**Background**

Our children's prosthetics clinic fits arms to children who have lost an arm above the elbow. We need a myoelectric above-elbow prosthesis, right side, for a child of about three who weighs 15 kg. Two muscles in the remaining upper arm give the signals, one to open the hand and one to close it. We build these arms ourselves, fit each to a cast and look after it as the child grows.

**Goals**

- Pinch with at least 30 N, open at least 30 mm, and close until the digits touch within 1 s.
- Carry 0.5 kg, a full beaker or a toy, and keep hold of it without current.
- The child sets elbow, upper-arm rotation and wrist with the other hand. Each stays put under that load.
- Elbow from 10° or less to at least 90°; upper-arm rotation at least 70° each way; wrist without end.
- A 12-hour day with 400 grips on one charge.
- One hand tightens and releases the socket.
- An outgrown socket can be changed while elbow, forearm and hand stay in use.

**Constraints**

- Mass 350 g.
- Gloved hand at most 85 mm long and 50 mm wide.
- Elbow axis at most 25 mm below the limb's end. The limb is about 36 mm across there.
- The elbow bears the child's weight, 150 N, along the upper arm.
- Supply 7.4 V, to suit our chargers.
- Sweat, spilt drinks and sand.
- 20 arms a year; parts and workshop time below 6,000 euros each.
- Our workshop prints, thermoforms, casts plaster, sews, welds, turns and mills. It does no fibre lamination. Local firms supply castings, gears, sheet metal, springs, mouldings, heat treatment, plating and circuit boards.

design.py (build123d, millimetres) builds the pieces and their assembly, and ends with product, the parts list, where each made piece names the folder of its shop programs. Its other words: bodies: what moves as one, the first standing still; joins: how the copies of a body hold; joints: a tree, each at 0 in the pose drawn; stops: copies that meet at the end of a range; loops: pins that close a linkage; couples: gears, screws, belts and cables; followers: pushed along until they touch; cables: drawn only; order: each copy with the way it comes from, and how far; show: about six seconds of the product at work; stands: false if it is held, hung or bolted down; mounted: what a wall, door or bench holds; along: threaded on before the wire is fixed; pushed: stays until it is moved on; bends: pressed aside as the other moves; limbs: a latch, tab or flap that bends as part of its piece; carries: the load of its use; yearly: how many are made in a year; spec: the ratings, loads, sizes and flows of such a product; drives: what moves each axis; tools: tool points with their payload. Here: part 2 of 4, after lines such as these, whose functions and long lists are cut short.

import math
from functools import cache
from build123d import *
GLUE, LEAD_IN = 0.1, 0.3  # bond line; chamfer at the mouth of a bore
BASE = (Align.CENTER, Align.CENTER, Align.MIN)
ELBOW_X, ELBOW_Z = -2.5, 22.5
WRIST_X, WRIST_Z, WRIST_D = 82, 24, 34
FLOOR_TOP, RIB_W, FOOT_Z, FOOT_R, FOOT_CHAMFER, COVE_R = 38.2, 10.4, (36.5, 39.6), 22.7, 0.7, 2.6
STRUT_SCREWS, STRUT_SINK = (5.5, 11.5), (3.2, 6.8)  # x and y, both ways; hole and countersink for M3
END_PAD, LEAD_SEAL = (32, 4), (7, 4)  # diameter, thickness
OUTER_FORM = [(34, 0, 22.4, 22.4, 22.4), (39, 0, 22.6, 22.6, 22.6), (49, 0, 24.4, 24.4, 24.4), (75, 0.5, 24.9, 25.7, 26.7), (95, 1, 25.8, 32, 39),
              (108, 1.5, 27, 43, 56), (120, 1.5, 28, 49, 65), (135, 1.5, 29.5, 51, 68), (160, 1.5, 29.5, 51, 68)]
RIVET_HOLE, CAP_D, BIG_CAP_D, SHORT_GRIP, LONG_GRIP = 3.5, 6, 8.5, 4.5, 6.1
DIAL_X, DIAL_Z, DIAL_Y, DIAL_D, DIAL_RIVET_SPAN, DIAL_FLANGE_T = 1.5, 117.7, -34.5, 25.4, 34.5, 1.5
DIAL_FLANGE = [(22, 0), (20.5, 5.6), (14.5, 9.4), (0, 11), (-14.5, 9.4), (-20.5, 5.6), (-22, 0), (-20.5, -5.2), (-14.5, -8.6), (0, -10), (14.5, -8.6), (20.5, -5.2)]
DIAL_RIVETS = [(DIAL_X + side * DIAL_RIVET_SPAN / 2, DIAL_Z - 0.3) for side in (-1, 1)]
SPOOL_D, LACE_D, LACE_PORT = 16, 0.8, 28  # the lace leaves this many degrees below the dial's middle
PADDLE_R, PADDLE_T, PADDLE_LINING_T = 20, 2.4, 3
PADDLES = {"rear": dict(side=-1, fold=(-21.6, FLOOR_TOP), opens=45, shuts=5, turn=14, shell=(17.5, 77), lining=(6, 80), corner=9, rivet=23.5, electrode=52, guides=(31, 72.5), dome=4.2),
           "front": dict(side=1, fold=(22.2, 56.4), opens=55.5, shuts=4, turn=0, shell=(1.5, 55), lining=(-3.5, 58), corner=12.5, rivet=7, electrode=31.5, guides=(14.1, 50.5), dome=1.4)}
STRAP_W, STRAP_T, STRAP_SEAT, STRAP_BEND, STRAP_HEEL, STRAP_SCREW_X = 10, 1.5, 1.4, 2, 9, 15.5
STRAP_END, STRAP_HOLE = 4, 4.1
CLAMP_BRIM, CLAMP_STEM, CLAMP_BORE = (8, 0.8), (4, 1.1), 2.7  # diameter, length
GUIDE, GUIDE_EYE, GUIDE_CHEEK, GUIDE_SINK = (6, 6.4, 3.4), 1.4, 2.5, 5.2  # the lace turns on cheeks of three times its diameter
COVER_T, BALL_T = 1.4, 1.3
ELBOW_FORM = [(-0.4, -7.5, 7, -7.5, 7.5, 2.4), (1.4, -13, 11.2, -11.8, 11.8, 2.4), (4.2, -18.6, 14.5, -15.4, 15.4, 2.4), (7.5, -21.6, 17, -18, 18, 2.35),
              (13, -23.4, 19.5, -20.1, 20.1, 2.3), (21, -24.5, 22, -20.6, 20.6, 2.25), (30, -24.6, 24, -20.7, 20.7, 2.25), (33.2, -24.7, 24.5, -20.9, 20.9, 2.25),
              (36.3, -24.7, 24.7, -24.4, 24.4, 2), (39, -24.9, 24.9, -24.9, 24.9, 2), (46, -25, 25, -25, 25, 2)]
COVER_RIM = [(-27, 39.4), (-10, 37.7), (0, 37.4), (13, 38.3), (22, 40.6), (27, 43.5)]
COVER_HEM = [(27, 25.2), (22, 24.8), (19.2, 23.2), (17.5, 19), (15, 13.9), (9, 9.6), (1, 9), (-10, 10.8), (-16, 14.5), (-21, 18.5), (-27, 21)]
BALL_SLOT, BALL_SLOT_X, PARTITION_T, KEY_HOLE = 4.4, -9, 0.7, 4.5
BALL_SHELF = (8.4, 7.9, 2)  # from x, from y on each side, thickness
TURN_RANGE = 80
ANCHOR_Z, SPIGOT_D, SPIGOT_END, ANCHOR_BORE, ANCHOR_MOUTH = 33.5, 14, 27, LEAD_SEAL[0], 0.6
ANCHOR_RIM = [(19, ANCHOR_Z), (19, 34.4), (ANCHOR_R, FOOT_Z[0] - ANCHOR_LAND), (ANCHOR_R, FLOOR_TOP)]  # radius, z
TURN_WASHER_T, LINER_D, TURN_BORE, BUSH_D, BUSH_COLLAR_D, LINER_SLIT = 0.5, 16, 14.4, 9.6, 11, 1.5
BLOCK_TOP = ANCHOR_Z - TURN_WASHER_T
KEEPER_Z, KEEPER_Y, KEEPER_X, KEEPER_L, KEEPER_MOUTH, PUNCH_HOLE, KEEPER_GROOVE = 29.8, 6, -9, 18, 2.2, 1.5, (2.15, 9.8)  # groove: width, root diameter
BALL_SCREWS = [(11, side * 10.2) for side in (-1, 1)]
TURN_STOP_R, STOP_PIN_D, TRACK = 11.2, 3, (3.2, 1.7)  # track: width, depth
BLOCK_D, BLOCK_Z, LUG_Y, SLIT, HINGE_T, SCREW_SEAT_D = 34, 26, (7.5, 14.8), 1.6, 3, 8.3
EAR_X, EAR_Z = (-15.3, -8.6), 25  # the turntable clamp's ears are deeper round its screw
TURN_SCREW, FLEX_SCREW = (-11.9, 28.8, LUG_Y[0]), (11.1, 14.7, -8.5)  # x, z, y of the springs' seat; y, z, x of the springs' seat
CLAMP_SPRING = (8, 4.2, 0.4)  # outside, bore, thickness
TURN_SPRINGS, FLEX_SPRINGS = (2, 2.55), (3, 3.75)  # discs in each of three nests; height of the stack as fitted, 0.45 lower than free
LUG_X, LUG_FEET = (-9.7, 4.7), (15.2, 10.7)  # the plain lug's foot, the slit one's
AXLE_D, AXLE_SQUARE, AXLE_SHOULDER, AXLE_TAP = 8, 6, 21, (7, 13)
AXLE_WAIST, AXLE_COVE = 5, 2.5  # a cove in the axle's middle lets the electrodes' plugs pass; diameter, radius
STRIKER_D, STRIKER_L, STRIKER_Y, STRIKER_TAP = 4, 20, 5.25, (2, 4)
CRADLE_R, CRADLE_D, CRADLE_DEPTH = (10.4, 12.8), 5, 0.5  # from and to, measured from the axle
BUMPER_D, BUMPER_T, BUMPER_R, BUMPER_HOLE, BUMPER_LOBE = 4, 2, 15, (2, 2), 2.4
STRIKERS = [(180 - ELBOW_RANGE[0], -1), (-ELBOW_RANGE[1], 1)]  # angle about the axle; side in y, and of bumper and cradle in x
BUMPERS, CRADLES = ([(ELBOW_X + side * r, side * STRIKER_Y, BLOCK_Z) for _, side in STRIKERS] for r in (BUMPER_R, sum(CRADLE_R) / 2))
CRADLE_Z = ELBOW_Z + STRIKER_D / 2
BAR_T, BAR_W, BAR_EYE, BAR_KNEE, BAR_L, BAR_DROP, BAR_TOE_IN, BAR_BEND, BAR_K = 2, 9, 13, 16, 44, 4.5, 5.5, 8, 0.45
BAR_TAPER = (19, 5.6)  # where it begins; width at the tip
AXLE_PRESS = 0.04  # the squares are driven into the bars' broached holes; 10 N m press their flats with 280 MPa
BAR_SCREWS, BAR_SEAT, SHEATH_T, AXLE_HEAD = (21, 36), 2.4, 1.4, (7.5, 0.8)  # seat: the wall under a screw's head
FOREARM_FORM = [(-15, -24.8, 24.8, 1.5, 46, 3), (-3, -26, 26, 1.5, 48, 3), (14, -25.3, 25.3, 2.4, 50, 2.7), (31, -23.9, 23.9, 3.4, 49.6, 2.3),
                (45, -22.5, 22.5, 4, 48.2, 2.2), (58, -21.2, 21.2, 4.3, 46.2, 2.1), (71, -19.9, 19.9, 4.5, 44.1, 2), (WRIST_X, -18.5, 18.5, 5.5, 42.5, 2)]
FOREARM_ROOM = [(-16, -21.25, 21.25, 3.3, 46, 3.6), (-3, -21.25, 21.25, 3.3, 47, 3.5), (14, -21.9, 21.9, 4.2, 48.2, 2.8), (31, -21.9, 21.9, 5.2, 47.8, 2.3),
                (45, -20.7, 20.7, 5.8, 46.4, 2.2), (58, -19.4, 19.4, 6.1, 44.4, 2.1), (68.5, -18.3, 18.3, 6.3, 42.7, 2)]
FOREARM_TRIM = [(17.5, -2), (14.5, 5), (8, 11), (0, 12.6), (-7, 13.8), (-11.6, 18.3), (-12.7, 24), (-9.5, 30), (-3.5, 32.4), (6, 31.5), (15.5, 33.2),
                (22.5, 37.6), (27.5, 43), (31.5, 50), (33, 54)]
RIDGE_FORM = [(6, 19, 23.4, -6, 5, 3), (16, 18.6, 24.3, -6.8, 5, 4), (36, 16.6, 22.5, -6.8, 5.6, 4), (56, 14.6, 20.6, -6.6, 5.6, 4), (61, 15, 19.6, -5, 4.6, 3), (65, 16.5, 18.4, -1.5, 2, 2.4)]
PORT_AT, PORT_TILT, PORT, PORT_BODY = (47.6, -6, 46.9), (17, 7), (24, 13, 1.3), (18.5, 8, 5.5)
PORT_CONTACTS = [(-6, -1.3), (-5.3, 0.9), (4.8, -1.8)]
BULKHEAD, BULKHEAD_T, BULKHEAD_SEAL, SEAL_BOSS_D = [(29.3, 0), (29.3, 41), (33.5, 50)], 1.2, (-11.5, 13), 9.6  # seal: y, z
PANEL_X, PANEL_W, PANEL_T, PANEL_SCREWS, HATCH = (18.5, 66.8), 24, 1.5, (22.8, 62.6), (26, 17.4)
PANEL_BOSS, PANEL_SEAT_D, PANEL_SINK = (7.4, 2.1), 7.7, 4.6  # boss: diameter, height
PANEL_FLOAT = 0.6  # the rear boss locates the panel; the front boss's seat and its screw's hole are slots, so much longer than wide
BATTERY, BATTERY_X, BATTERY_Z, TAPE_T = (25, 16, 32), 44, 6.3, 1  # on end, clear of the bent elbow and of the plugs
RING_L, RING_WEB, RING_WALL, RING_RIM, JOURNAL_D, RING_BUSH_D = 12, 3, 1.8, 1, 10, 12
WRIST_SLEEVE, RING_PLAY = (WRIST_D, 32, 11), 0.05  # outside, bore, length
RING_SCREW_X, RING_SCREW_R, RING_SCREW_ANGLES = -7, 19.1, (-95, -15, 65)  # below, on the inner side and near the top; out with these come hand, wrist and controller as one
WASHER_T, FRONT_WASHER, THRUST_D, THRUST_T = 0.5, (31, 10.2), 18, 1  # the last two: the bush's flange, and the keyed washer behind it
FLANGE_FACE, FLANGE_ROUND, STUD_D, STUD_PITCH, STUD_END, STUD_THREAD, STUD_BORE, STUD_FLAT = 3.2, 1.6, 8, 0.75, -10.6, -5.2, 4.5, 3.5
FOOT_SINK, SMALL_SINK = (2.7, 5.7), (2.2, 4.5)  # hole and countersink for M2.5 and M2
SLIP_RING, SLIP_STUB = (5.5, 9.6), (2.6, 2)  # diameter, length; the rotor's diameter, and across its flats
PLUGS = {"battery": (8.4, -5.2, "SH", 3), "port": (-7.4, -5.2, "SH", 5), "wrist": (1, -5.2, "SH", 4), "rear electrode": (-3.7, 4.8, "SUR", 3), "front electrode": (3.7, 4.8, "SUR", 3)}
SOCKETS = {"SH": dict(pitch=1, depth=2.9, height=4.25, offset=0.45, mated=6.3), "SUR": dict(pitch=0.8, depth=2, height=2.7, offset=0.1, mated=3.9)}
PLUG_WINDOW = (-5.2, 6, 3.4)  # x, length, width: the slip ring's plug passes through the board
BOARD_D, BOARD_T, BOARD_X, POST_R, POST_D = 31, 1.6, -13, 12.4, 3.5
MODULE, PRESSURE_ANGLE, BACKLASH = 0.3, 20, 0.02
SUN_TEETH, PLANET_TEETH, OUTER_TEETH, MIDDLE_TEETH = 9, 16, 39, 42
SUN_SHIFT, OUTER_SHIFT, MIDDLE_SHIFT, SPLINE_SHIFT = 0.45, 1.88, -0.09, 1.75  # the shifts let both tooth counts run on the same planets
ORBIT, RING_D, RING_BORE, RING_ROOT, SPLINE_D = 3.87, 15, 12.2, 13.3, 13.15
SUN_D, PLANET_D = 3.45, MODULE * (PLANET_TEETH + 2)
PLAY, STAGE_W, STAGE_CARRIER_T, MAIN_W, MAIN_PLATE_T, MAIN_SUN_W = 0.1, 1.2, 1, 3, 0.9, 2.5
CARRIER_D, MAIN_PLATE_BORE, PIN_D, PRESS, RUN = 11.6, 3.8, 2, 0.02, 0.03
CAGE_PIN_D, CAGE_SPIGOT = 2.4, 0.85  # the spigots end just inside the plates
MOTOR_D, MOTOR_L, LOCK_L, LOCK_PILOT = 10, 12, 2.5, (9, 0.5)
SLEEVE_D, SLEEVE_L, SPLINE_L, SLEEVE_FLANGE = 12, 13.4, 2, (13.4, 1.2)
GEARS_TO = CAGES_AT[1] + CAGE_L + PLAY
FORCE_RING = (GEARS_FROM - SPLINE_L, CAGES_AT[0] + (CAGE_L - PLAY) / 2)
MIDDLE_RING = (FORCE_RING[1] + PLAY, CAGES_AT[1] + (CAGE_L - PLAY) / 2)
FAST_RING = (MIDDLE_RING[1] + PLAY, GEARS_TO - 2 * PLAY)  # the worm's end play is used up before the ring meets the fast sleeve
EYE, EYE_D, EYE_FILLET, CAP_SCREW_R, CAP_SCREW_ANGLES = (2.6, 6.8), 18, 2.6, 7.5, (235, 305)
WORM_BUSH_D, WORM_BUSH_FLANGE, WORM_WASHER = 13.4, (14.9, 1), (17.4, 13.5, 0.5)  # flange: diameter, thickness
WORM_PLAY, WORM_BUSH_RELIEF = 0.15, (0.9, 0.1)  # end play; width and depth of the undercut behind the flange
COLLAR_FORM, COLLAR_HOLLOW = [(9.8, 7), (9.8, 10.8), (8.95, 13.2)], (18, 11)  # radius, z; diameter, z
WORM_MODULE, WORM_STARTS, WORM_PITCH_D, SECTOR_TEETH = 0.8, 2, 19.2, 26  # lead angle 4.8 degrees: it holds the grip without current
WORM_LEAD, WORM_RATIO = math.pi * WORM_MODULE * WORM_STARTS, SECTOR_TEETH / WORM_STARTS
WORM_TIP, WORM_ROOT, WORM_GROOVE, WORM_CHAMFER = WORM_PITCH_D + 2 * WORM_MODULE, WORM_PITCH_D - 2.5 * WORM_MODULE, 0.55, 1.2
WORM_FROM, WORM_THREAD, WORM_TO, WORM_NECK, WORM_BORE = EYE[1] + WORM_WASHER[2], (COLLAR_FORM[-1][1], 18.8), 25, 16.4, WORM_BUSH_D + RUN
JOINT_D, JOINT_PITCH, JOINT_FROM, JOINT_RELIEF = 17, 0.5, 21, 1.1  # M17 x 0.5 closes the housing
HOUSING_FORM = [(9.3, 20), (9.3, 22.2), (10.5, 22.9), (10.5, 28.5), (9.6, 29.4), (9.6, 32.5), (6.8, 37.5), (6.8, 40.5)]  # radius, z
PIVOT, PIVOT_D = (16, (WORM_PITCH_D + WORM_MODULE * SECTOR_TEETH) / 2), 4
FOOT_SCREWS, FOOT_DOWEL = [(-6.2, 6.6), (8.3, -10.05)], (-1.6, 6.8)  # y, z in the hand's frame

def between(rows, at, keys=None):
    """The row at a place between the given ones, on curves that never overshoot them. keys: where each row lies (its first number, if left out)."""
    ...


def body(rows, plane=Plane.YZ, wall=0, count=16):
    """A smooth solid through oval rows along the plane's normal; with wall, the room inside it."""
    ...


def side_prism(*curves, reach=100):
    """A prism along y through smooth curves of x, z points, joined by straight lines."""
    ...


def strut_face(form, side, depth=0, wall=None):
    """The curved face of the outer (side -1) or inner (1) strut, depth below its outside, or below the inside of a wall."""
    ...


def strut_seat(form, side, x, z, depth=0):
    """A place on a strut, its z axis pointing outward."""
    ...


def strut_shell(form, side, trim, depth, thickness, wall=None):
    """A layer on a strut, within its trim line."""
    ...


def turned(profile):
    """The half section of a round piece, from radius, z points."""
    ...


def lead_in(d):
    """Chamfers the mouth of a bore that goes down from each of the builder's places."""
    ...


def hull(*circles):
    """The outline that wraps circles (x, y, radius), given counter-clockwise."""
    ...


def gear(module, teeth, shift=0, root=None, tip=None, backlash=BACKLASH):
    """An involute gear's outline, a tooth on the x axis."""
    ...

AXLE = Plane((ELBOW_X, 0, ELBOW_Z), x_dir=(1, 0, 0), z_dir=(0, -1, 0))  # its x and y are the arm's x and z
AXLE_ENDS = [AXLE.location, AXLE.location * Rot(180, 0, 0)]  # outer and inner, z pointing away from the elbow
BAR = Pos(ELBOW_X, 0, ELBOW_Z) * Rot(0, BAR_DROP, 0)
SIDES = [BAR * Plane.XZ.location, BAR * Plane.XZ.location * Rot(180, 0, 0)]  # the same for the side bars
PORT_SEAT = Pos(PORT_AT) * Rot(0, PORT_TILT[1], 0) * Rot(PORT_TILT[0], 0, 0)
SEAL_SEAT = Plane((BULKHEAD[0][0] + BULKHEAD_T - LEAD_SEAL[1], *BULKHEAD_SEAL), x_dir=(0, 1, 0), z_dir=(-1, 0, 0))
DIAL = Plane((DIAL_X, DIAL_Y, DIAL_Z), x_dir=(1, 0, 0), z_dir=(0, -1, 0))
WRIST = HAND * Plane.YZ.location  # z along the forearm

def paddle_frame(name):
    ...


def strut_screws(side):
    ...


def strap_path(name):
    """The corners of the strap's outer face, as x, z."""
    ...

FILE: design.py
def make_strap(name):
    paddle, outer = PADDLES[name], [Vector(x, 0, z) for x, z in strap_path(name)]
    ways = [(b - a).normalized() for a, b in zip(outer, outer[1:])]
    normals = [Vector(-way.Z, 0, way.X) * paddle["side"] for way in ways]
    inner = [p + (a + b) * (STRAP_T / (1 + a.dot(b))) for p, a, b in zip(outer, normals[:1] + normals, normals + normals[-1:])]
    with BuildPart() as strap:
        extrude(Face(Wire.make_polygon(outer + inner[::-1])), STRAP_W / 2, both=True)
        for k in range(1, len(outer) - 1):
            hollow, full = (inner[k], outer[k]) if ways[k].dot(normals[k - 1]) > 0 else (outer[k], inner[k])
            for corner, radius in ((hollow, STRAP_BEND), (full, STRAP_BEND + STRAP_T)):
                fillet(strap.edges().filter_by(Axis.Y).sort_by_distance(corner)[0], radius)
        with Locations((paddle["side"] * STRAP_SCREW_X, 0, FLOOR_TOP)):
            Cylinder(STRAP_HOLE / 2, 4, mode=Mode.SUBTRACT)
        with Locations(paddle_frame(name) * Plane.YZ.location * Pos(0, paddle["rivet"])):
            Cylinder(RIVET_HOLE / 2, 6, mode=Mode.SUBTRACT)
    return strap.part


def make_rear_strap():
    return make_strap("rear")


def make_front_strap():
    return make_strap("front")


def strap_clamp_profile():
    (brim, thickness), (stem, length) = CLAMP_BRIM, CLAMP_STEM
    return [(stem / 2, 0), (stem / 2, length), (brim / 2 - 0.3, length), (brim / 2, length + 0.3), (brim / 2, length + thickness)]


def make_strap_clamp():
    profile = strap_clamp_profile()
    with BuildPart() as clamp:
        revolve(turned([(CLAMP_BORE / 2, 0), *profile, (CLAMP_BORE / 2, profile[-1][1])]), Axis.Z)
    return clamp.part


def make_lace_guide():
    """A steel loop on a hollow stem, its eye flared both ways; z points away from the shell, x along the lace."""
    with BuildPart() as guide:
        with BuildSketch():
            RectangleRounded(*GUIDE[:2], 1.1)
        extrude(amount=GUIDE[2])
        fillet(guide.edges().group_by(Axis.Z)[-1], 0.6)
        with BuildSketch(Plane.XY.offset(GUIDE[2] / 2)):
            Rectangle(GUIDE[0] + 1, GUIDE[1] + 1)
            with Locations((0, GUIDE_EYE / 2 + GUIDE_CHEEK), (0, -GUIDE_EYE / 2 - GUIDE_CHEEK)):
                Circle(GUIDE_CHEEK, mode=Mode.SUBTRACT)
        extrude(amount=GUIDE_EYE / 2, both=True, mode=Mode.SUBTRACT)
        Cylinder(1.6, 1.4, align=(Align.CENTER, Align.CENTER, Align.MAX))
        with Locations((0, 0, 0.5)):
            Hole(1.2, 2)
    return guide.part


def make_guide_post():
    """Its countersunk head lies flush inside the shell."""
    with BuildPart() as post:
        revolve(turned([(0.6, 0.4), (1.21, 0.4), (1.21, -1.55), (RIVET_HOLE / 2, -1.55), (GUIDE_SINK / 2, -PADDLE_T), (0.6, -PADDLE_T)]), Axis.Z)
    return post.part


def make_rivet_cap(head):
    with BuildPart() as cap:
        Cylinder(head / 2, 1, align=BASE)
        fillet(cap.edges().group_by(Axis.Z)[-1], 0.7)
        with BuildSketch():
            Circle(1.6)
            Circle(1.2, mode=Mode.SUBTRACT)
        extrude(amount=-2.8)
    return cap.part


def make_rivet_post(grip):
    """Its origin lies under the cap."""
    with BuildPart() as post:
        revolve(turned([(0.8, -0.4), (1.21, -0.4), (1.21, -grip), (2.8, -grip), (2.6, -grip - 0.6), (1.4, -grip - 0.6), (0.8, -grip)]), Axis.Z)
    return post.part


def make_dial_housing():
    outline = Face(Wire([Edge.make_spline([Vector(DIAL_X + x, -60, DIAL_Z + z) for x, z in DIAL_FLANGE], periodic=True)]))
    with BuildPart() as housing:
        add(strut_shell(OUTER_FORM, -1, Solid.extrude(outline, (0, 60, 0)), -DIAL_FLANGE_T - GLUE, DIAL_FLANGE_T))
        with BuildPart():
            with BuildSketch(DIAL):
                Circle(DIAL_D / 2 - 2.9)
                with PolarLocations(10.4, 2, -LACE_PORT, 2 * LACE_PORT - 180, endpoint=True):
                    RectangleRounded(5, 4.5, 1.2)
            extrude(amount=-12)
            add(Solid.thicken(strut_face(OUTER_FORM, -1, -DIAL_FLANGE_T / 2), 9, normal_override=(0, 1, 0)), mode=Mode.SUBTRACT)
        with Locations(DIAL):
            Cylinder(SPOOL_D / 2 + 0.3, 8.6, mode=Mode.SUBTRACT)
        with Locations(*(DIAL * Rot(0, 0, angle) * Pos(10, 0, -2.6) * Rot(0, 90, 0) for angle in (-LACE_PORT, LACE_PORT - 180))):
            Cylinder(0.8, 8, mode=Mode.SUBTRACT)
        with Locations(*(strut_seat(OUTER_FORM, -1, x, z) for x, z in DIAL_RIVETS)):
            Cylinder(RIVET_HOLE / 2, 6, mode=Mode.SUBTRACT)
    return housing.part


def make_dial_knob():
    """The knob with its spool; the pawls inside are the dial maker's."""
    rim, spool = DIAL_D / 2, SPOOL_D / 2
    with BuildPart() as knob:
        revolve(turned([(0, -4.2), (spool, -4.2), (spool, -3.6), (spool - 2, -3.6), (spool - 2, -1.6), (spool, -1.6), (spool, 0.1), (rim - 0.4, 0.1), (rim, 0.6),
                        (rim, 3.4), (rim - 0.7, 4.8), (rim - 2, 5.6), (rim - 2.4, 5.6), (rim - 2.4, 5.2), (7.2, 5.6), (7.2, 6.2), (6.4, 6.7), (4.9, 6.8),
                        (4.7, 6.4), (2.6, 6.9), (0.9, 7), (0.9, 5.5), (0, 5.5)]), Axis.Z)
        with BuildSketch(Plane.XY.offset(5)):  # the thumb grip
            with BuildLine():
                CenterArc((0, 0), 9.1, 72, 56)
            trace(line_width=2.6)
        extrude(amount=1.7)
    return knob.part


# ======== Turntable and elbow
@cache
def elbow_form(wall):
    return body(ELBOW_FORM, Plane.XY, wall, count=26)


def anchor_profile():
    spigot, groove, root = SPIGOT_D / 2 - 0.02, KEEPER_GROOVE[0] / 2, KEEPER_GROOVE[1] / 2
    return [(spigot - 0.4, SPIGOT_END), (spigot, SPIGOT_END + 0.4), (spigot, KEEPER_Z - groove), (root, KEEPER_Z - groove), (root, KEEPER_Z + groove),
            (spigot, KEEPER_Z + groove), (spigot, ANCHOR_Z), *ANCHOR_RIM]


def make_anchor_ring():
    """Struts and straps unscrew from it, so a socket that is outgrown can be changed."""
    with BuildPart() as anchor:
        revolve(turned([(ANCHOR_BORE / 2, SPIGOT_END + ANCHOR_MOUTH), (ANCHOR_BORE / 2 + ANCHOR_MOUTH, SPIGOT_END), *anchor_profile(), (ANCHOR_BORE / 2, FLOOR_TOP)]), Axis.Z)
        with Locations(*((0, side * (RIB_W / 2 + 10), FOOT_Z[0]) for side in (-1, 1))):  # a seat for each strut's foot
            Box(50, 20, 3, align=BASE, mode=Mode.SUBTRACT)
        with Locations((0, 0, FLOOR_TOP)):
            lead_in(ANCHOR_BORE)
        with Locations(*strut_screws(-1), *strut_screws(1)):
            Hole(1.5, 7)
        with Locations((STRAP_SCREW_X, 0, FLOOR_TOP), (-STRAP_SCREW_X, 0, FLOOR_TOP)):
            Hole(1.25, 6)
        with Locations((TURN_STOP_R, 0, FLOOR_TOP)):
            Hole((STOP_PIN_D - PRESS) / 2, 6)
    return anchor.part


def make_turntable_washer():
    """The stop pin turns it with the anchor, so that a hole stays under each strut screw's tip."""
    with BuildPart() as washer:
        with BuildSketch():
            Circle(BLOCK_D / 2)
            Circle(SPIGOT_D / 2 + PLAY, mode=Mode.SUBTRACT)
            with Locations((TURN_STOP_R, 0), *((x, y) for side in (-1, 1) for x, y, _ in strut_screws(side))):
                Circle(STRUT_SINK[0] / 2, mode=Mode.SUBTRACT)
        extrude(amount=TURN_WASHER_T)
    return washer.part


def keeper_holes(x, d, length):
    """Cuts a hole along each keeper pin, from x on."""
    with Locations(*(Pos(x, y, KEEPER_Z) * Rot(0, 90, 0) for y in (-KEEPER_Y, KEEPER_Y))):
        Cylinder(d / 2, length, align=BASE, mode=Mode.SUBTRACT)


def make_turntable_liner():
    """The keeper pins pass through it and hold it against turning."""
    with BuildPart() as liner:
        with BuildSketch(Plane.XY.offset(SPIGOT_END)):
            Circle(LINER_D / 2)
            Circle(SPIGOT_D / 2, mode=Mode.SUBTRACT)
            Rectangle(LINER_D, LINER_SLIT, align=(Align.MAX, Align.CENTER), mode=Mode.SUBTRACT)
        extrude(amount=BLOCK_TOP - PLAY - SPIGOT_END)
        keeper_holes(KEEPER_X, KEEPER_MOUTH, KEEPER_L)
    return liner.part


def make_elbow_block():
    """Two slit clamps in one piece: one squeezes the liner on the anchor's spigot, the other a bush on the axle."""
    with BuildPart() as block:
        with BuildSketch(Plane.XY.offset(BLOCK_Z)):
            add(hull((0, 0, BLOCK_D / 2), (EAR_X[0], LUG_Y[0] - 1, 1), (*BUMPERS[0][:2], BUMPER_LOBE)))
            with Locations((sum(LUG_X) / 2, sum(LUG_Y) / 2)):
                Rectangle(LUG_X[1] - LUG_X[0], LUG_Y[1] - LUG_Y[0])
            Rectangle(50, 2 * LUG_Y[1], mode=Mode.INTERSECT)
        extrude(amount=BLOCK_TOP - BLOCK_Z)
        for side, z in zip((-1, 1), LUG_FEET):
            with BuildSketch(Plane.XY.offset(z)):
                with Locations((sum(LUG_X) / 2, side * sum(LUG_Y) / 2)):
                    Rectangle(LUG_X[1] - LUG_X[0], LUG_Y[1] - LUG_Y[0])
                if side < 0:
                    Circle(BLOCK_D / 2, mode=Mode.INTERSECT)
            extrude(amount=BLOCK_Z - z)
        with Locations((EAR_X[0], 0, EAR_Z)):
            Box(EAR_X[1] - EAR_X[0], 2 * LUG_Y[0], BLOCK_TOP - EAR_Z, align=(Align.MIN, Align.CENTER, Align.MIN))
        with Locations(*CRADLES):
            Box(CRADLE_R[1] - CRADLE_R[0], STRIKER_D, BLOCK_Z - CRADLE_Z + CRADLE_DEPTH, align=(Align.CENTER, Align.CENTER, Align.MAX))
        with Locations(*(Pos(x, y, CRADLE_Z - CRADLE_D / 2) * Rot(0, 90, 0) for x, y, _ in CRADLES)):
            Cylinder(CRADLE_D / 2, 3, mode=Mode.SUBTRACT)
        with Locations((0, 0, BLOCK_TOP)):
            CounterBoreHole(TURN_BORE / 2, LINER_D / 2, BLOCK_TOP - SPIGOT_END, BLOCK_TOP - BLOCK_Z)
            lead_in(LINER_D)
        with Locations((BLOCK_D / 2 - HINGE_T, 0, EAR_Z)):  # the slit runs on past the bore, and leaves a hinge
            Box(2 * BLOCK_D, SLIT, 9, align=(Align.MAX, Align.CENTER, Align.MIN), mode=Mode.SUBTRACT)
        with Locations(AXLE.offset(LUG_Y[1])):
            Hole(BUSH_D / 2, 2 * LUG_Y[1])
        with Locations(*(end * Pos(0, 0, LUG_Y[1]) for end in AXLE_ENDS)):
            lead_in(BUSH_D)
        with Locations((ELBOW_X, sum(LUG_Y) / 2, ELBOW_Z)):
            Box(SLIT, 10, 15, align=(Align.CENTER, Align.CENTER, Align.MAX), mode=Mode.SUBTRACT)
        with BuildSketch(Plane.XZ.offset(-TURN_SCREW[2])):  # room for the screw's head and springs
            with Locations((TURN_SCREW[0] + SCREW_SEAT_D / 2, TURN_SCREW[1] - SCREW_SEAT_D / 2)):
                RectangleRounded(20, 20, SCREW_SEAT_D / 2, align=(Align.MAX, Align.MIN))
        extrude(amount=-20, mode=Mode.SUBTRACT)
        for seat, slit in friction_screw_seats():
            with Locations(seat):
                Hole(2.25, slit)
                Hole(2, 25)
        with Locations(friction_screw_seats()[1][0]):  # the elbow's taller springs stand in the lug
            Cylinder(SCREW_SEAT_D / 2, 3, align=BASE, mode=Mode.SUBTRACT)
        keeper_holes(-BLOCK_D, PUNCH_HOLE, BLOCK_D)
        keeper_holes(KEEPER_X, PIN_D - PRESS, KEEPER_L)
        keeper_holes(KEEPER_X + KEEPER_L, KEEPER_MOUTH, BLOCK_D)
        with BuildSketch(Plane.XY.offset(BLOCK_TOP)):  # the stop pin's track
            SlotArc(CenterArc((0, 0), TURN_STOP_R, -TURN_RANGE, 2 * TURN_RANGE, mode=Mode.PRIVATE), TRACK[0])
        extrude(amount=-TRACK[1], mode=Mode.SUBTRACT)
        with Locations(*BUMPERS):
            Cylinder(BUMPER_HOLE[0] / 2, BUMPER_HOLE[1], align=BASE, mode=Mode.SUBTRACT)
        with Locations(*((x, y, BLOCK_TOP) for x, y in BALL_SCREWS)):
            Hole(1, 8)
    return block.part


def friction_screw_seats():
    """Each screw's seat, z toward its head, and the way from there to the slit."""
    return [(Plane((TURN_SCREW[0], TURN_SCREW[2], TURN_SCREW[1]), z_dir=(0, 1, 0)).location, TURN_SCREW[2]),
            (Plane((FLEX_SCREW[2], FLEX_SCREW[0], FLEX_SCREW[1]), z_dir=(-1, 0, 0)).location, ELBOW_X - FLEX_SCREW[2])]


def make_clamp_springs(nested, height):
    """Three nests of discs, back to back."""
    outside, bore, thickness = CLAMP_SPRING
    nest, thick = height / 3, nested * thickness
    cone = nest - thick
    with BuildPart() as springs:
        for k in range(3):
            rim, eye = (k * nest + cone * (up == k % 2) for up in (1, 0))
            revolve(turned([(bore / 2, eye), (outside / 2, rim), (outside / 2, rim + thick), (bore / 2, eye + thick)]), Axis.Z)
        revolve(turned([(bore / 2, cone), (bore / 2 + 0.3, cone), (bore / 2 + 0.3, height - cone), (bore / 2, height - cone)]), Axis.Z)
    return springs.part


def striker_seats():
    return [AXLE * Rot(0, 0, angle) * Pos(0.6 - AXLE_D / 2, 0, -side * STRIKER_Y) * Rot(0, 90, 0) for angle, side in STRIKERS]


def make_elbow_ball():
    with BuildPart() as ball:
        add(elbow_form(COVER_T + 2 * GLUE))
        split(bisect_by=Plane.XY)
        with BuildPart(mode=Mode.SUBTRACT):
            add(elbow_form(COVER_T + 2 * GLUE + BALL_T))
            split(bisect_by=Plane.XY.offset(BALL_T))
            with Locations(*((BALL_SHELF[0], side * (BALL_SHELF[1] + 10), BLOCK_Z - BALL_SHELF[2]) for side in (-1, 1))):  # two shelves are screwed under the block
                Box(20, 20, 5, align=(Align.MIN, Align.CENTER, Align.MIN), mode=Mode.SUBTRACT)
            with Locations(*((0, side * (BALL_SLOT + PARTITION_T) / 2) for side in (-1, 1))):
                Box(60, PARTITION_T, 60, mode=Mode.SUBTRACT)
        split(bisect_by=Plane.XY.offset(BLOCK_Z), keep=Keep.BOTTOM)
        with Locations((sum(EAR_X) / 2, 0, EAR_Z - 0.4)):  # room for the block's ears
            Box(EAR_X[1] - EAR_X[0] + 2, 2 * LUG_Y[0], 3, align=BASE, mode=Mode.SUBTRACT)
        with Locations((BALL_SLOT_X, 0, BLOCK_Z - BALL_SHELF[2])):
            Box(40, BALL_SLOT, 30, align=(Align.MIN, Align.CENTER, Align.MAX), mode=Mode.SUBTRACT)
        with Locations(*striker_seats()):  # the strikers' ways in
            Cylinder(KEY_HOLE / 2, 35, align=BASE, mode=Mode.SUBTRACT)
        with Locations(AXLE):
            Cylinder(AXLE_D / 2 + 0.3, 2 * LUG_Y[0], mode=Mode.SUBTRACT)
        with BuildSketch(*(AXLE.offset(side * (LUG_Y[1] + 3)) for side in (-1, 1))):
            Circle(BUSH_COLLAR_D / 2 + 0.1)
            Rectangle(BUSH_COLLAR_D + 0.2, 6, align=(Align.CENTER, Align.MIN))
        extrude(amount=6, both=True, mode=Mode.SUBTRACT)
        with Locations(*((x, y, BLOCK_Z - BALL_SHELF[2]) for x, y in BALL_SCREWS)):  # the screws, and the driver's way to them
            Cylinder(1.1, 6, mode=Mode.SUBTRACT)
            Cylinder(KEY_HOLE / 2, 25, align=(Align.CENTER, Align.CENTER, Align.MAX), mode=Mode.SUBTRACT)
        with Locations(friction_screw_seats()[1][0]):  # the key's way in, and room for springs and head
            Cylinder(KEY_HOLE / 2, 20, align=BASE, mode=Mode.SUBTRACT)
            Cylinder(SCREW_SEAT_D / 2 + 0.2, FLEX_SPRINGS[1] + 0.8, align=BASE, mode=Mode.SUBTRACT)
            with Locations((0, 0, FLEX_SPRINGS[1] + 0.8)):
                Cone(SCREW_SEAT_D / 2 + 0.2, KEY_HOLE / 2, 2, align=BASE, mode=Mode.SUBTRACT)
    return ball.part


def make_elbow_cover():
    with BuildPart() as cover:
        add(elbow_form(0))
        add(side_prism(COVER_RIM, COVER_HEM), mode=Mode.INTERSECT)
        add(elbow_form(COVER_T), mode=Mode.SUBTRACT)
        with Locations(AXLE):
            Cylinder(BUSH_COLLAR_D / 2 + 0.1, 60, mode=Mode.SUBTRACT)
        with Locations(*(seat for seat, _ in friction_screw_seats())):  # a 2.5 mm key sets the frictions
            Cylinder(KEY_HOLE / 2, 25, align=BASE, mode=Mode.SUBTRACT)
    return cover.part


AXLE_END = AXLE_SHOULDER + BAR_T - 0.1


def make_axle():
    with BuildPart() as axle:
        Cylinder(AXLE_D / 2 - 0.02, 2 * AXLE_END)
        chamfer(axle.edges().filter_by(GeomType.CIRCLE), 0.3)
        Torus(AXLE_WAIST / 2 + AXLE_COVE, AXLE_COVE, mode=Mode.SUBTRACT)
        with Locations((0, 0, AXLE_SHOULDER + 1), (0, 0, -AXLE_SHOULDER - 1)), PolarLocations((AXLE_SQUARE + AXLE_PRESS) / 2 + 1, 4):
            Box(2, AXLE_D, 2, mode=Mode.SUBTRACT)
        with Locations(Pos(0, 0, AXLE_END), Pos(0, 0, -AXLE_END) * Rot(180, 0, 0)):
            Hole(1.5, AXLE_TAP[0])
            Hole(1.25, AXLE_TAP[1])
        with Locations(*(Rot(0, 0, angle + BAR_DROP) * Pos(0, 0, -side * STRIKER_Y) * Rot(0, 90, 0) for angle, side in STRIKERS)):
            Cylinder((STRIKER_D - PRESS) / 2, 10, mode=Mode.SUBTRACT)
    return axle.part


def tube(outside, bore, length):
    with BuildPart() as part:
        with BuildSketch():
            Circle(outside / 2)
            Circle(bore / 2, mode=Mode.SUBTRACT)
        extrude(amount=length)
    return part.part


def axle_bush_profile():
    """From its inner end, which stays clear of the turntable's liner, to the side bar; z from the elbow's middle."""
    seat, collar, start = (BUSH_D + PRESS) / 2, BUSH_COLLAR_D / 2, LINER_D / 2
    return [(seat - 0.2, start), (seat, start + 0.2), (seat, LUG_Y[1]), (collar, LUG_Y[1]), (collar, AXLE_SHOULDER - PLAY / 2)]


def make_axle_bush():
    """Sprung into its lug; its collar spaces the side bar."""
    profile = axle_bush_profile()
    with BuildPart() as bush:
        revolve(turned([(AXLE_D / 2, profile[0][1]), *profile, (AXLE_D / 2, profile[-1][1])]), Axis.Z)
        Box(LINER_SLIT, BUSH_COLLAR_D, AXLE_SHOULDER, align=(Align.CENTER, Align.MIN, Align.MIN), mode=Mode.SUBTRACT)
    return bush.part


def make_striker():
    """A screw in its end draws it out."""
    with BuildPart() as striker:
        add(make_dowel(STRIKER_D, STRIKER_L))
        with Locations((0, 0, STRIKER_L)):
            Hole(STRIKER_TAP[0] / 2, STRIKER_TAP[1])
    return striker.part


def make_bumper():
    with BuildPart() as bumper:
        Cylinder(BUMPER_D / 2, BUMPER_T, align=(Align.CENTER, Align.CENTER, Align.MAX))
        Cylinder(BUMPER_HOLE[0] / 2 + 0.15, BUMPER_HOLE[1] - 0.1, align=BASE)
    return bumper.part

def bar_shank(start=0, play=0):
    half, tip = BAR_W / 2 + play, BAR_TAPER[1] / 2 + play
    corners = [(start, half), (BAR_TAPER[0], half), (BAR_L + 2 * play, tip)]
    return Face(Wire.make_polygon([(x, -y) for x, y in corners] + corners[::-1]))


def bar_outline(square=AXLE_SQUARE):
    """The side bar's blank, the axle at the origin."""
    with BuildSketch(mode=Mode.PRIVATE) as blank:
        Circle(BAR_EYE / 2)
        add(bar_shank())
        fillet(blank.vertices().filter_by_position(Axis.X, 4, 5), 4)
        fillet(blank.vertices().group_by(Axis.X)[-1], 2)
        Rectangle(square, square, mode=Mode.SUBTRACT)
    return blank.sketch


BAR_ALLOWANCE = math.radians(BAR_TOE_IN) * (BAR_BEND + BAR_K * BAR_T)


def on_shank(x, z=0):
    """Where a place of the flat blank lies once the knee is set."""
    return Pos(BAR_KNEE, 0, -BAR_BEND) * Rot(0, BAR_TOE_IN, 0) * Pos(x - BAR_KNEE - BAR_ALLOWANCE, 0, BAR_BEND + z)


def make_side_bar():
    """z = 0 is its inner face; beyond the knee it follows the forearm's taper."""
    with BuildPart() as bar:
        extrude(bar_outline(), BAR_T)
        shank = split(bisect_by=Plane.YZ.offset(BAR_KNEE + BAR_ALLOWANCE), mode=Mode.PRIVATE)
        split(bisect_by=Plane.YZ.offset(BAR_KNEE), keep=Keep.BOTTOM)
        revolve(bar.faces().sort_by(Axis.X)[-1], Axis((BAR_KNEE, 0, -BAR_BEND), (0, 1, 0)), BAR_TOE_IN)
        add(on_shank(0) * shank)
        with Locations(*(on_shank(x, BAR_T) for x in BAR_SCREWS)):
            Hole(1.5, BAR_T)
    return bar.part


def make_wafer_screw(length):
    with BuildPart() as screw:
        Cylinder(AXLE_HEAD[0] / 2, AXLE_HEAD[1], align=BASE)
        Cylinder(1.5, length, align=(Align.CENTER, Align.CENTER, Align.MAX))
        with BuildSketch(Plane.XY.offset(AXLE_HEAD[1])):
            RegularPolygon(0.75, 6, major_radius=False)
        extrude(amount=-1.6, mode=Mode.SUBTRACT)
    return screw.part


# ======== Forearm
@cache
def forearm_form(wall=0):
    return body(FOREARM_FORM, wall=wall, count=14)


SHEATH_FLOOR = AXLE_SHOULDER + on_shank(BAR_L).position.Z - 2 * GLUE


def bar_channel():
    """The room of one side bar and its screw, open to the rear so that the shell slides on; z from the elbow's middle."""
    face = AXLE_SHOULDER + BAR_T + GLUE
    with BuildPart(mode=Mode.PRIVATE) as channel:
        extrude(Pos(0, 0, SHEATH_FLOOR) * bar_shank(-20, GLUE), face - SHEATH_FLOOR)
        split(bisect_by=Plane(Pos(0, 0, AXLE_SHOULDER) * on_shank(BAR_L, BAR_T)), keep=Keep.BOTTOM)
        for width, reach, depth in ((BAR_EYE + 2 * GLUE, 1.8, face), (AXLE_HEAD[0] + 2 * GLUE, 0, face + AXLE_HEAD[1])):
            with BuildSketch(Plane.XY.offset(SHEATH_FLOOR)):
                with Locations((reach - 10, 0)):
                    SlotCenterToCenter(20, width)
            extrude(amount=depth - SHEATH_FLOOR)
    return channel.part


def bar_screw_seats():
    return [SIDES[1] * Pos(0, 0, AXLE_SHOULDER) * on_shank(x, BAR_T + BAR_SEAT) for x in BAR_SCREWS]


def panel_face(x):
    """The height of the forearm's underside."""
    return between(FOREARM_FORM, x)[3]


def ring_screw_seats():
    return [Rot(0, 0, angle) * Pos(RING_SCREW_R, 0, RING_SCREW_X) * Rot(0, 90, 0) for angle in RING_SCREW_ANGLES]


def make_forearm_shell():
    with BuildPart() as shell:
        add(forearm_form())
        with Locations(BAR):
            for side in (-1, 1):
                add(body([(x, *sorted((side * a, side * b)), *rest) for x, a, b, *rest in RIDGE_FORM], count=12))
        with BuildPart(mode=Mode.SUBTRACT):
            add(body(FOREARM_ROOM, count=14))
            with BuildSketch(Plane(PORT_SEAT)):  # a collar under the port
                Ellipse(PORT[0] / 2 - 0.25, PORT[1] / 2 - 0.25)
            extrude(amount=-3, mode=Mode.SUBTRACT)
            with BuildSketch(Plane.XZ):
                Polygon(*((x + BULKHEAD_T, z) for x, z in BULKHEAD), *BULKHEAD[::-1], align=None)
            extrude(amount=30, both=True, mode=Mode.SUBTRACT)
            with Locations(SEAL_SEAT):
                Cylinder(SEAL_BOSS_D / 2, LEAD_SEAL[1] - GLUE, align=(Align.CENTER, Align.CENTER, Align.MAX), mode=Mode.SUBTRACT)
            with BuildSketch(*(Plane(side).offset(SHEATH_FLOOR - 1) for side in SIDES)):  # a blind sheath for each side bar
                add(bar_shank(play=GLUE + SHEATH_T))
                split(bisect_by=Plane.YZ.offset(BULKHEAD[0][0] + BULKHEAD_T / 2 - ELBOW_X))
            extrude(amount=8, mode=Mode.SUBTRACT)
            with Locations(*((x, 0, 0) for x in PANEL_SCREWS)):  # bosses for the panel
                Cylinder(2.8, 9.5, align=BASE, mode=Mode.SUBTRACT)
        with Locations(WRIST):
            CounterBoreHole(WRIST_SLEEVE[1] / 2 + GLUE, WRIST_D / 2 + GLUE, RING_RIM + WRIST_SLEEVE[2], RING_L + 2)
        with Locations(SEAL_SEAT):
            Hole(LEAD_SEAL[0] / 2, LEAD_SEAL[1] + 0.5)
            lead_in(LEAD_SEAL[0])
        with Locations(*(WRIST * seat for seat in ring_screw_seats())):
            CounterSinkHole(SMALL_SINK[0] / 2, SMALL_SINK[1] / 2, 3.5, 90)
            Cylinder(SMALL_SINK[1] / 2, 2, align=BASE, mode=Mode.SUBTRACT)
        with Locations(friction_screw_seats()[0][0]):  # a notch in the inner ear lets the key pass
            Cylinder(KEY_HOLE / 2, 25, align=BASE, mode=Mode.SUBTRACT)
        add(side_prism(FOREARM_TRIM, [(-20, 54), (-20, -2)]), mode=Mode.SUBTRACT)
        with Locations(*bar_screw_seats()):
            Cylinder(AXLE_HEAD[0] / 2 + 0.2, BAR_SEAT - 1, align=(Align.CENTER, Align.CENTER, Align.MAX))
            Cylinder(AXLE_HEAD[0] / 2 + 0.3, 3, align=BASE, mode=Mode.SUBTRACT)
            Hole(1.6, BAR_SEAT + 0.5)
        with Locations(*SIDES):
            add(bar_channel(), mode=Mode.SUBTRACT)
        with BuildSketch(Plane(PORT_SEAT)):
            Ellipse(PORT[0] / 2 + 0.15, PORT[1] / 2 + 0.15)
        extrude(amount=4, mode=Mode.SUBTRACT)
        with BuildSketch(Plane(PORT_SEAT)):
            SlotOverall(PORT_BODY[0] + 0.3, PORT_BODY[1] + 0.3)
        extrude(amount=-6, mode=Mode.SUBTRACT)
        with BuildSketch():
            with Locations((BATTERY_X, 0)):
                RectangleRounded(*HATCH, 2.5)
        extrude(amount=11, mode=Mode.SUBTRACT)
        with Locations(*(panel_screw_seat(x) for x in PANEL_SCREWS)):  # seats for the panel's bosses, and holes for the inserts
            CounterBoreHole(1.52, PANEL_SEAT_D / 2, PANEL_BOSS[1], 9)
        with BuildSketch(Plane(panel_screw_seat(PANEL_SCREWS[1]))):
            SlotCenterToCenter(PANEL_FLOAT, PANEL_SEAT_D)
        extrude(amount=-PANEL_BOSS[1], mode=Mode.SUBTRACT)
    return shell.part


def panel_screw_seat(x):
    return Pos(x, 0, panel_face(x) - PANEL_T - 0.2) * Rot(180, 0, 0)


def make_access_panel():
    """It carries the battery on a plinth"""
    rear, front = (panel_screw_seat(x) for x in PANEL_SCREWS)
    with BuildPart() as panel:
        with BuildSketch(Plane.XY.offset(-1)):
            with Locations((sum(PANEL_X) / 2, 0)):
                RectangleRounded(PANEL_X[1] - PANEL_X[0], PANEL_W, 8)
        extrude(amount=14)
        add(forearm_form(-PANEL_T - 0.05), mode=Mode.INTERSECT)
        with BuildPart(mode=Mode.SUBTRACT):
            add(forearm_form(-0.05))
            with Locations((BATTERY_X, 0, 0)):
                Box(BATTERY[0] - 2, BATTERY[1] - 4, BATTERY_Z - TAPE_T, align=BASE, mode=Mode.SUBTRACT)
        with Locations(rear, front):
            Cylinder(PANEL_BOSS[0] / 2, PANEL_BOSS[1], align=(Align.CENTER, Align.CENTER, Align.MAX))
        with Locations(rear):
            CounterSinkHole(SMALL_SINK[0] / 2, PANEL_SINK / 2, 4, 90)
        for width, depth, taper in ((PANEL_SINK, (PANEL_SINK - SMALL_SINK[0]) / 2, 45), (SMALL_SINK[0], 4, 0)):  # the countersunk slot
            with BuildSketch(Plane(front)):
                SlotCenterToCenter(PANEL_FLOAT, width)
            extrude(amount=-depth, taper=taper, mode=Mode.SUBTRACT)
    return panel.part


def make_battery():
    with BuildPart() as battery:
        with BuildSketch():
            RectangleRounded(*BATTERY[:2], 2.5)
        extrude(amount=BATTERY[2])
        fillet(battery.edges().group_by(Axis.Z)[-1], 1.5)
    return battery.part


def make_battery_tape():
    with BuildPart() as tape:
        with BuildSketch():
            RectangleRounded(BATTERY[0] - 3, BATTERY[1] - 5, 1)
        extrude(amount=TAPE_T)
    return tape.part


def make_charging_port():
    """A bevelled ring; inside it the dished face that takes the plug, and is also the on-off button."""
    long, wide, top = PORT[0] / 2, PORT[1] / 2, PORT[2]
    with BuildPart() as port:
        for z, inset in ((0, 0), (top - 0.7, 0), (top, 0.9)):
            with BuildSketch(Plane.XY.offset(z)):
                Ellipse(long - inset, wide - inset)
        loft(ruled=True)
        with BuildSketch():
            SlotOverall(*PORT_BODY[:2])
        extrude(amount=-PORT_BODY[2])
        for z, inset in ((top, 2.5), (top - 0.6, 3.4)):
            with BuildSketch(Plane.XY.offset(z)):
                Ellipse(long - inset, wide - inset)
        loft(mode=Mode.SUBTRACT)
        with BuildSketch(Plane.XY.offset(top)):
            Ellipse(long - 1.6, wide - 1.6)
            Ellipse(long - 1.9, wide - 1.9, mode=Mode.SUBTRACT)
            with Locations(*PORT_CONTACTS):
                Circle(0.55)
        extrude(amount=-1, mode=Mode.SUBTRACT)
    return port.part


# ======== Wrist; z along the forearm
def make_wrist_sleeve():
    rim, bore, end = WRIST_D / 2, WRIST_SLEEVE[1] / 2, -RING_RIM - WRIST_SLEEVE[2]
    with BuildPart() as sleeve:
        revolve(turned([(bore, end), (rim, end), (rim, -RING_RIM), (bore + LEAD_IN, -RING_RIM), (bore, -RING_RIM - LEAD_IN)]), Axis.Z)
        with Locations(*ring_screw_seats()):
            Hole(SMALL_SINK[0] / 2, 5)
    return sleeve.part


def wrist_ring_profile():
    spigot, rim = (WRIST_SLEEVE[1] - RING_PLAY) / 2, WRIST_D / 2
    return [(spigot - 0.5, -RING_L), (spigot, 0.5 - RING_L), (spigot, -RING_RIM), (rim, -RING_RIM), (rim, 0)]


RING_HOLLOW = WRIST_SLEEVE[1] / 2 - RING_WALL


def make_wrist_ring():
    bore = RING_BUSH_D / 2
    with BuildPart() as ring:
        revolve(turned([(bore + 0.3, 0), (bore, -0.3), (bore, -RING_WEB), (RING_HOLLOW, -RING_WEB), (RING_HOLLOW, -RING_L), *wrist_ring_profile()]), Axis.Z)
        with Locations((POST_R, 0), (-POST_R, 0)):
            Cylinder(1, 2 * RING_WEB, mode=Mode.SUBTRACT)
        with Locations(*ring_screw_seats()):
            Hole(1, 6)
    return ring.part


def wrist_bush_profile():
    """Its flange is the rear friction face."""
    seat, back = RING_BUSH_D / 2 - 0.02, -RING_WEB - THRUST_T
    return [(seat - 0.2, -PLAY), (seat, -PLAY - 0.2), (seat, -RING_WEB), (THRUST_D / 2, -RING_WEB), (THRUST_D / 2, back)]


def make_wrist_bush():
    profile = wrist_bush_profile()
    with BuildPart() as bush:
        revolve(turned([(JOURNAL_D / 2, profile[0][1]), *profile, (JOURNAL_D / 2, profile[-1][1])]), Axis.Z)
    return bush.part


def make_front_washer():
    return tube(*FRONT_WASHER, WASHER_T)


def make_keyed_washer():
    """Spreads the springs' force over the bush's flange; the stud's flat turns it, so no friction works on the nut."""
    with BuildPart() as washer:
        with BuildSketch():
            Circle(THRUST_D / 2)
            with BuildSketch(mode=Mode.SUBTRACT):
                Circle(STUD_D / 2 + 0.1)
                with Locations((STUD_FLAT + 0.1, 0)):
                    Rectangle(2, STUD_D, align=(Align.MIN, Align.CENTER), mode=Mode.SUBTRACT)
        extrude(amount=THRUST_T)
    return washer.part


POST = (POST_D, 2.2, -BOARD_X - RING_WEB)


def make_board_post():
    return tube(*POST)


def board_keyhole():
    """Its slot holds the slip ring's rotor by the flats."""
    with BuildSketch(mode=Mode.PRIVATE) as keyhole:
        with Locations((SLIP_STUB[0] / 2 + 0.3, 0)):
            RectangleRounded(-PLUG_WINDOW[0], SLIP_STUB[1] + GLUE, 0.6, align=(Align.MAX, Align.CENTER))
        with Locations((PLUG_WINDOW[0], 0)):
            RectangleRounded(*PLUG_WINDOW[1:], 0.6)
    return keyhole.sketch


def make_controller():
    with BuildPart() as board:
        with BuildSketch():
            Circle(BOARD_D / 2)
            with Locations((POST_R, 0), (-POST_R, 0)):
                Circle(1.1, mode=Mode.SUBTRACT)
            add(board_keyhole(), mode=Mode.SUBTRACT)
        extrude(amount=BOARD_T)
    return board.part


def make_socket(name):
    """With its plug in."""
    series, ways = PLUGS[name][2:]
    size = SOCKETS[series]
    row = (ways - 1) * size["pitch"]
    with BuildPart() as socket:
        with Locations((0, size["offset"])):
            Box(row + 3, size["depth"], size["height"], align=BASE)
            Box(row + 2, size["depth"] - 0.6, size["mated"], align=BASE)
    return socket.part


def make_slip_ring_case():
    with BuildPart() as case:
        Cylinder(SLIP_RING[0] / 2, SLIP_RING[1], align=BASE)
        Cylinder(SLIP_STUB[0] / 2 + 0.02, SLIP_RING[1] - 1, align=BASE, mode=Mode.SUBTRACT)
    return case.part


def make_slip_ring_rotor():
    stub = STUD_END - BOARD_X + BOARD_T
    with BuildPart() as rotor:
        with Locations((0, 0, -stub)):
            Cylinder(SLIP_STUB[0] / 2, stub + SLIP_RING[1] - 1.05, align=BASE)
            with GridLocations(0, SLIP_STUB[1] + 1, 1, 2):
                Box(SLIP_STUB[0], 1, stub - 1, align=BASE, mode=Mode.SUBTRACT)
    return rotor.part


def flange_profile():
    stud, journal, rim = STUD_D / 2, JOURNAL_D / 2 - 0.025, WRIST_D / 2
    shoulder = 0.3 - RING_WEB
    return [(stud - 0.5, STUD_END), (stud, STUD_END + 0.5), (stud, shoulder), (journal - 0.3, shoulder),
            (journal, shoulder + 0.3), (journal, WASHER_T), (rim - 0.3, WASHER_T), (rim, WASHER_T + 0.3), (rim, FLANGE_FACE)]


def foot_screw_seats():
    return [Pos(y, z, WASHER_T + 0.05) * Rot(180, 0, 0) for y, z in FOOT_SCREWS]


def make_hand_flange():
    with BuildPart() as flange:
        revolve(turned([(STUD_BORE / 2, STUD_END), *flange_profile(), (STUD_BORE / 2, FLANGE_FACE)]), Axis.Z)
        fillet(flange.edges().filter_by(GeomType.CIRCLE).group_by(Axis.Z)[-1].sort_by(SortBy.RADIUS)[-1], FLANGE_ROUND)
        with Locations((0, 0, STUD_END)):  # the slip ring's seat
            Cylinder((SLIP_RING[0] + GLUE) / 2, SLIP_RING[1], align=BASE, mode=Mode.SUBTRACT)
        with Locations((STUD_FLAT, 0, STUD_END)):
            Box(2, STUD_D, -RING_WEB - STUD_END, align=(Align.MIN, Align.CENTER, Align.MIN), mode=Mode.SUBTRACT)
        with Locations(*(seat * Pos(0, 0, 0.05) for seat in foot_screw_seats())):
            CounterSinkHole(FOOT_SINK[0] / 2, FOOT_SINK[1] / 2, 3, 90)
        with Locations((*FOOT_DOWEL, FLANGE_FACE)):
            Hole((PIN_D - PRESS) / 2, FLANGE_FACE)
    return flange.part


# ======== Grip drive; z along the barrel
def make_sun(width):
    """Its spigot is pressed into a carrier, or bonded into a motor lock's hub."""
    with BuildPart() as sun:
        extrude(gear(MODULE, SUN_TEETH, SUN_SHIFT, tip=SUN_D), width)
        Cylinder((PIN_D + PRESS) / 2, STAGE_CARRIER_T, align=(Align.CENTER, Align.CENTER, Align.MAX))
        chamfer(sun.edges().group_by(Axis.Z)[0], 0.15)
    return sun.part


def make_stage_sun():
    return make_sun(STAGE_W)


def make_main_sun():
    return make_sun(MAIN_SUN_W)


def make_planet(width, pin):
    """The light stages' are bronze; the main ones, whose teeth see 190 MPa, are steel as tempered: so small a bore can't be ground after hardening"""
    with BuildPart() as planet:
        extrude(gear(MODULE, PLANET_TEETH), width)
        Cylinder((pin + RUN) / 2, 3 * width, mode=Mode.SUBTRACT)
    return planet.part


def make_stage_planet():
    return make_planet(STAGE_W, PIN_D)


def make_main_planet():
    return make_planet(MAIN_W, CAGE_PIN_D)


def make_carrier(thickness, bore):
    with BuildPart() as carrier:
        with BuildSketch():
            Circle(CARRIER_D / 2)
            Circle(bore / 2, mode=Mode.SUBTRACT)
            with PolarLocations(ORBIT, 3):
                Circle((PIN_D - PRESS) / 2, mode=Mode.SUBTRACT)
        extrude(amount=thickness)
    return carrier.part


def make_stage_carrier():
    return make_carrier(STAGE_CARRIER_T, PIN_D)


def make_cage_plate():
    return make_carrier(MAIN_PLATE_T, MAIN_PLATE_BORE)


CAGE_GAP = MAIN_W + 2 * PLAY


def make_cage_pin():
    """Both plates are pressed home against its shoulders, which so set the planets' play."""
    with BuildPart() as pin:
        Cylinder(PIN_D / 2, CAGE_GAP + 2 * CAGE_SPIGOT)
        chamfer(pin.edges().filter_by(GeomType.CIRCLE), 0.1)
        Cylinder(CAGE_PIN_D / 2, CAGE_GAP)
    return pin.part


STAGE_PIN_L = STAGE_W + PLAY + STAGE_CARRIER_T


def make_stage_pin():
    with BuildPart() as pin:
        Cylinder(PIN_D / 2, STAGE_PIN_L, align=BASE)
        chamfer(pin.edges().group_by(Axis.Z)[-1], 0.15)
    return pin.part


def ring_bore(teeth, shift):
    return gear(MODULE, teeth, shift, RING_BORE, RING_ROOT, -BACKLASH)


# Ends, teeth and shift: the force and middle rings run in the housing, the fast ring is bonded into it
RINGS = {"force": (FORCE_RING, OUTER_TEETH, OUTER_SHIFT), "middle": (MIDDLE_RING, MIDDLE_TEETH, MIDDLE_SHIFT), "fast": (FAST_RING, OUTER_TEETH, OUTER_SHIFT)}
RING_OUTSIDE = RING_D - 0.07


def make_ring_gear(name):
    (start, end), teeth, shift = RINGS[name]
    with BuildPart() as ring:
        Cylinder(RING_OUTSIDE / 2, end - start, align=BASE)
        chamfer(ring.edges().group_by(Axis.Z)[-1], 0.2)
        extrude(ring_bore(teeth, shift), end - start, mode=Mode.SUBTRACT)
    return ring.part


def make_force_ring():
    return make_ring_gear("force")


def make_middle_ring():
    return make_ring_gear("middle")


def make_fast_ring():
    return make_ring_gear("fast")


def sleeve_bore():
    """From the rear mouth to the lip that the lock stops against; the gears begin at z = 0."""
    seat, lip = (MOTOR_D + RUN) / 2, (LOCK_PILOT[0] + GLUE) / 2
    return [(seat + LEAD_IN, -SLEEVE_L), (seat, LEAD_IN - SLEEVE_L), (seat, -LOCK_PILOT[1]), (lip, -LOCK_PILOT[1]), (lip, 0)]


def sleeve_profile(head, length):
    journal = SLEEVE_D / 2 - 0.02
    return [(journal - LEAD_IN, -SLEEVE_L), (journal, LEAD_IN - SLEEVE_L), (journal, -length), (head / 2, -length), (head / 2, 0)]


def make_motor_sleeve():
    """Its spline engages the teeth of the force ring. Screwed home in the eye, it clamps the worm's bush, and that sets the gears' play."""
    with BuildPart() as sleeve:
        revolve(turned(sleeve_profile(SPLINE_D, SPLINE_L)[:3] + [(0, -SPLINE_L), (0, -SLEEVE_L)]), Axis.Z)
        extrude(gear(MODULE, OUTER_TEETH, SPLINE_SHIFT, tip=SPLINE_D, backlash=0), -SPLINE_L)
        revolve(turned([(0, -SLEEVE_L), *sleeve_bore(), (0, 0)]), Axis.Z, mode=Mode.SUBTRACT)
    return sleeve.part


def make_fast_sleeve():
    """It stands still with the fast motor; the gear housing turns round it and holds its flange."""
    with BuildPart() as sleeve:
        revolve(turned(sleeve_profile(*SLEEVE_FLANGE) + sleeve_bore()[::-1]), Axis.Z)
    return sleeve.part


def make_motor_case():
    """Its face is at z = 0, its solder tags behind."""
    with BuildPart() as case:
        revolve(turned([(0.55, 0), (MOTOR_D / 2, 0), (MOTOR_D / 2, 0.4 - MOTOR_L), (MOTOR_D / 2 - 0.4, -MOTOR_L), (0, -MOTOR_L), (0, 1.5 - MOTOR_L),
                        (4.1, 1.5 - MOTOR_L), (4.1, -1), (0.55, -1)]), Axis.Z)
        with Locations((0, 2, -MOTOR_L), (0, -2, -MOTOR_L)):
            Box(1, 0.3, 1.2)
    return case.part


def make_motor_rotor():
    with BuildPart() as rotor:
        revolve(turned([(0, 1.6 - MOTOR_L), (4, 1.6 - MOTOR_L), (4, -1.1), (0.5, -1.1), (0.5, 1.3), (0, 1.3)]), Axis.Z)
    return rotor.part


def make_lock_case():
    pilot, step = LOCK_PILOT[0] / 2, LOCK_L - LOCK_PILOT[1]
    with BuildPart() as case:
        revolve(turned([(3.55, 0), (MOTOR_D / 2, 0), (MOTOR_D / 2, step), (pilot, step), (pilot, LOCK_L), (1.85, LOCK_L), (1.85, LOCK_L - 0.6), (3.55, LOCK_L - 0.6)]), Axis.Z)
    return case.part


def make_lock_hub():
    face, bore = LOCK_L + PLAY, (PIN_D + PRESS + RUN) / 2
    with BuildPart() as hub:
        revolve(turned([(0.49, 0.1), (3.5, 0.1), (3.5, LOCK_L - 0.7), (1.8, LOCK_L - 0.7), (1.8, LOCK_L - 0.05), (1.2, LOCK_L - 0.05), (1.2, face), (bore, face),
                        (bore, face - 1.1), (0.49, face - 1.1)]), Axis.Z)
    return hub.part


def worm_bush_profile():
    journal, flange, front = WORM_BUSH_D / 2, WORM_BUSH_FLANGE[0] / 2, FORCE_RING[0]
    return [(journal - 0.2, EYE[1]), (journal, EYE[1] + 0.2), (journal, front - WORM_BUSH_FLANGE[1]), (flange, front - WORM_BUSH_FLANGE[1]), (flange, front)]


def make_worm_bush():
    profile = worm_bush_profile()
    with BuildPart() as bush:
        revolve(turned([(SLEEVE_D / 2, EYE[1]), *profile, (SLEEVE_D / 2, profile[-1][1])]), Axis.Z)
        with BuildSketch(Plane.XZ):
            with Locations((WORM_BUSH_D / 2 - WORM_BUSH_RELIEF[1], profile[2][1])):
                Rectangle(1, WORM_BUSH_RELIEF[0], align=(Align.MIN, Align.MAX))
        revolve(axis=Axis.Z, mode=Mode.SUBTRACT)
    return bush.part


def make_worm_washer():
    return tube(*WORM_WASHER)


def collar_bore():
    hollow, step, neck = COLLAR_HOLLOW[0] / 2, COLLAR_HOLLOW[1], WORM_NECK / 2 + PRESS
    return [(hollow, COLLAR_FORM[0][1]), (hollow, step), (neck, step), (neck, COLLAR_FORM[-1][1])]


def make_bearing_collar():
    """It holds the grease round the thrust washer, and bears no load."""
    with BuildPart() as collar:
        revolve(turned(COLLAR_FORM + collar_bore()[::-1]), Axis.Z)
    return collar.part


def worm_profile():
    neck, tip, joint, (start, end) = WORM_NECK / 2, WORM_TIP / 2, JOINT_D / 2, WORM_THREAD
    return [(neck, WORM_FROM), (neck, start), (tip, start + WORM_CHAMFER), (tip, end - WORM_CHAMFER), (joint, end), (neck, end), (neck, JOINT_FROM),
            (joint, JOINT_FROM), (joint, WORM_TO - 0.35), (joint - 0.35, WORM_TO)]


def worm_bore():
    shoulder = FORCE_RING[0] - WORM_BUSH_FLANGE[1] - WORM_PLAY
    return [(RING_D / 2, WORM_TO), (RING_D / 2, shoulder), (WORM_BORE / 2, shoulder), (WORM_BORE / 2, WORM_FROM)]


def make_worm():
    depth = (WORM_TIP - WORM_ROOT) / 2 + 0.2
    mouth = WORM_GROOVE / 2 + depth * math.tan(math.radians(PRESSURE_ANGLE))
    section = Face(Wire.make_polygon([(WORM_ROOT / 2 + r, 0, z) for r, z in ((0, -WORM_GROOVE / 2), (depth, -mouth), (depth, mouth), (0, WORM_GROOVE / 2))]))
    groove = Solid.sweep(section, Edge.make_helix(WORM_LEAD, WORM_LEAD, WORM_PITCH_D / 2), is_frenet=True)
    with BuildPart() as worm:
        revolve(turned(worm_profile() + worm_bore()), Axis.Z)
        for start in range(WORM_STARTS):
            for turn in (-1.25, -0.25, 0.75):
                with Locations(Pos(0, 0, PIVOT[0] + (turn - start / WORM_STARTS) * WORM_LEAD) * Rot(0, 0, -90)):
                    add(groove, mode=Mode.SUBTRACT)
    return worm.part


def housing_bore():
    joint, relief = JOINT_D / 2, WORM_TO - JOINT_RELIEF
    recess, floor = SLEEVE_FLANGE[0] / 2 + PLAY, GEARS_TO + SLEEVE_FLANGE[1] + PLAY / 2
    return [(joint, HOUSING_FORM[0][1]), (joint, relief), (joint + 0.1, relief), (joint + 0.1, WORM_TO), (RING_D / 2, WORM_TO), (RING_D / 2, FAST_RING[1]),
            (recess, FAST_RING[1]), (recess, floor), (SLEEVE_D / 2, floor), (SLEEVE_D / 2, HOUSING_FORM[-1][1])]
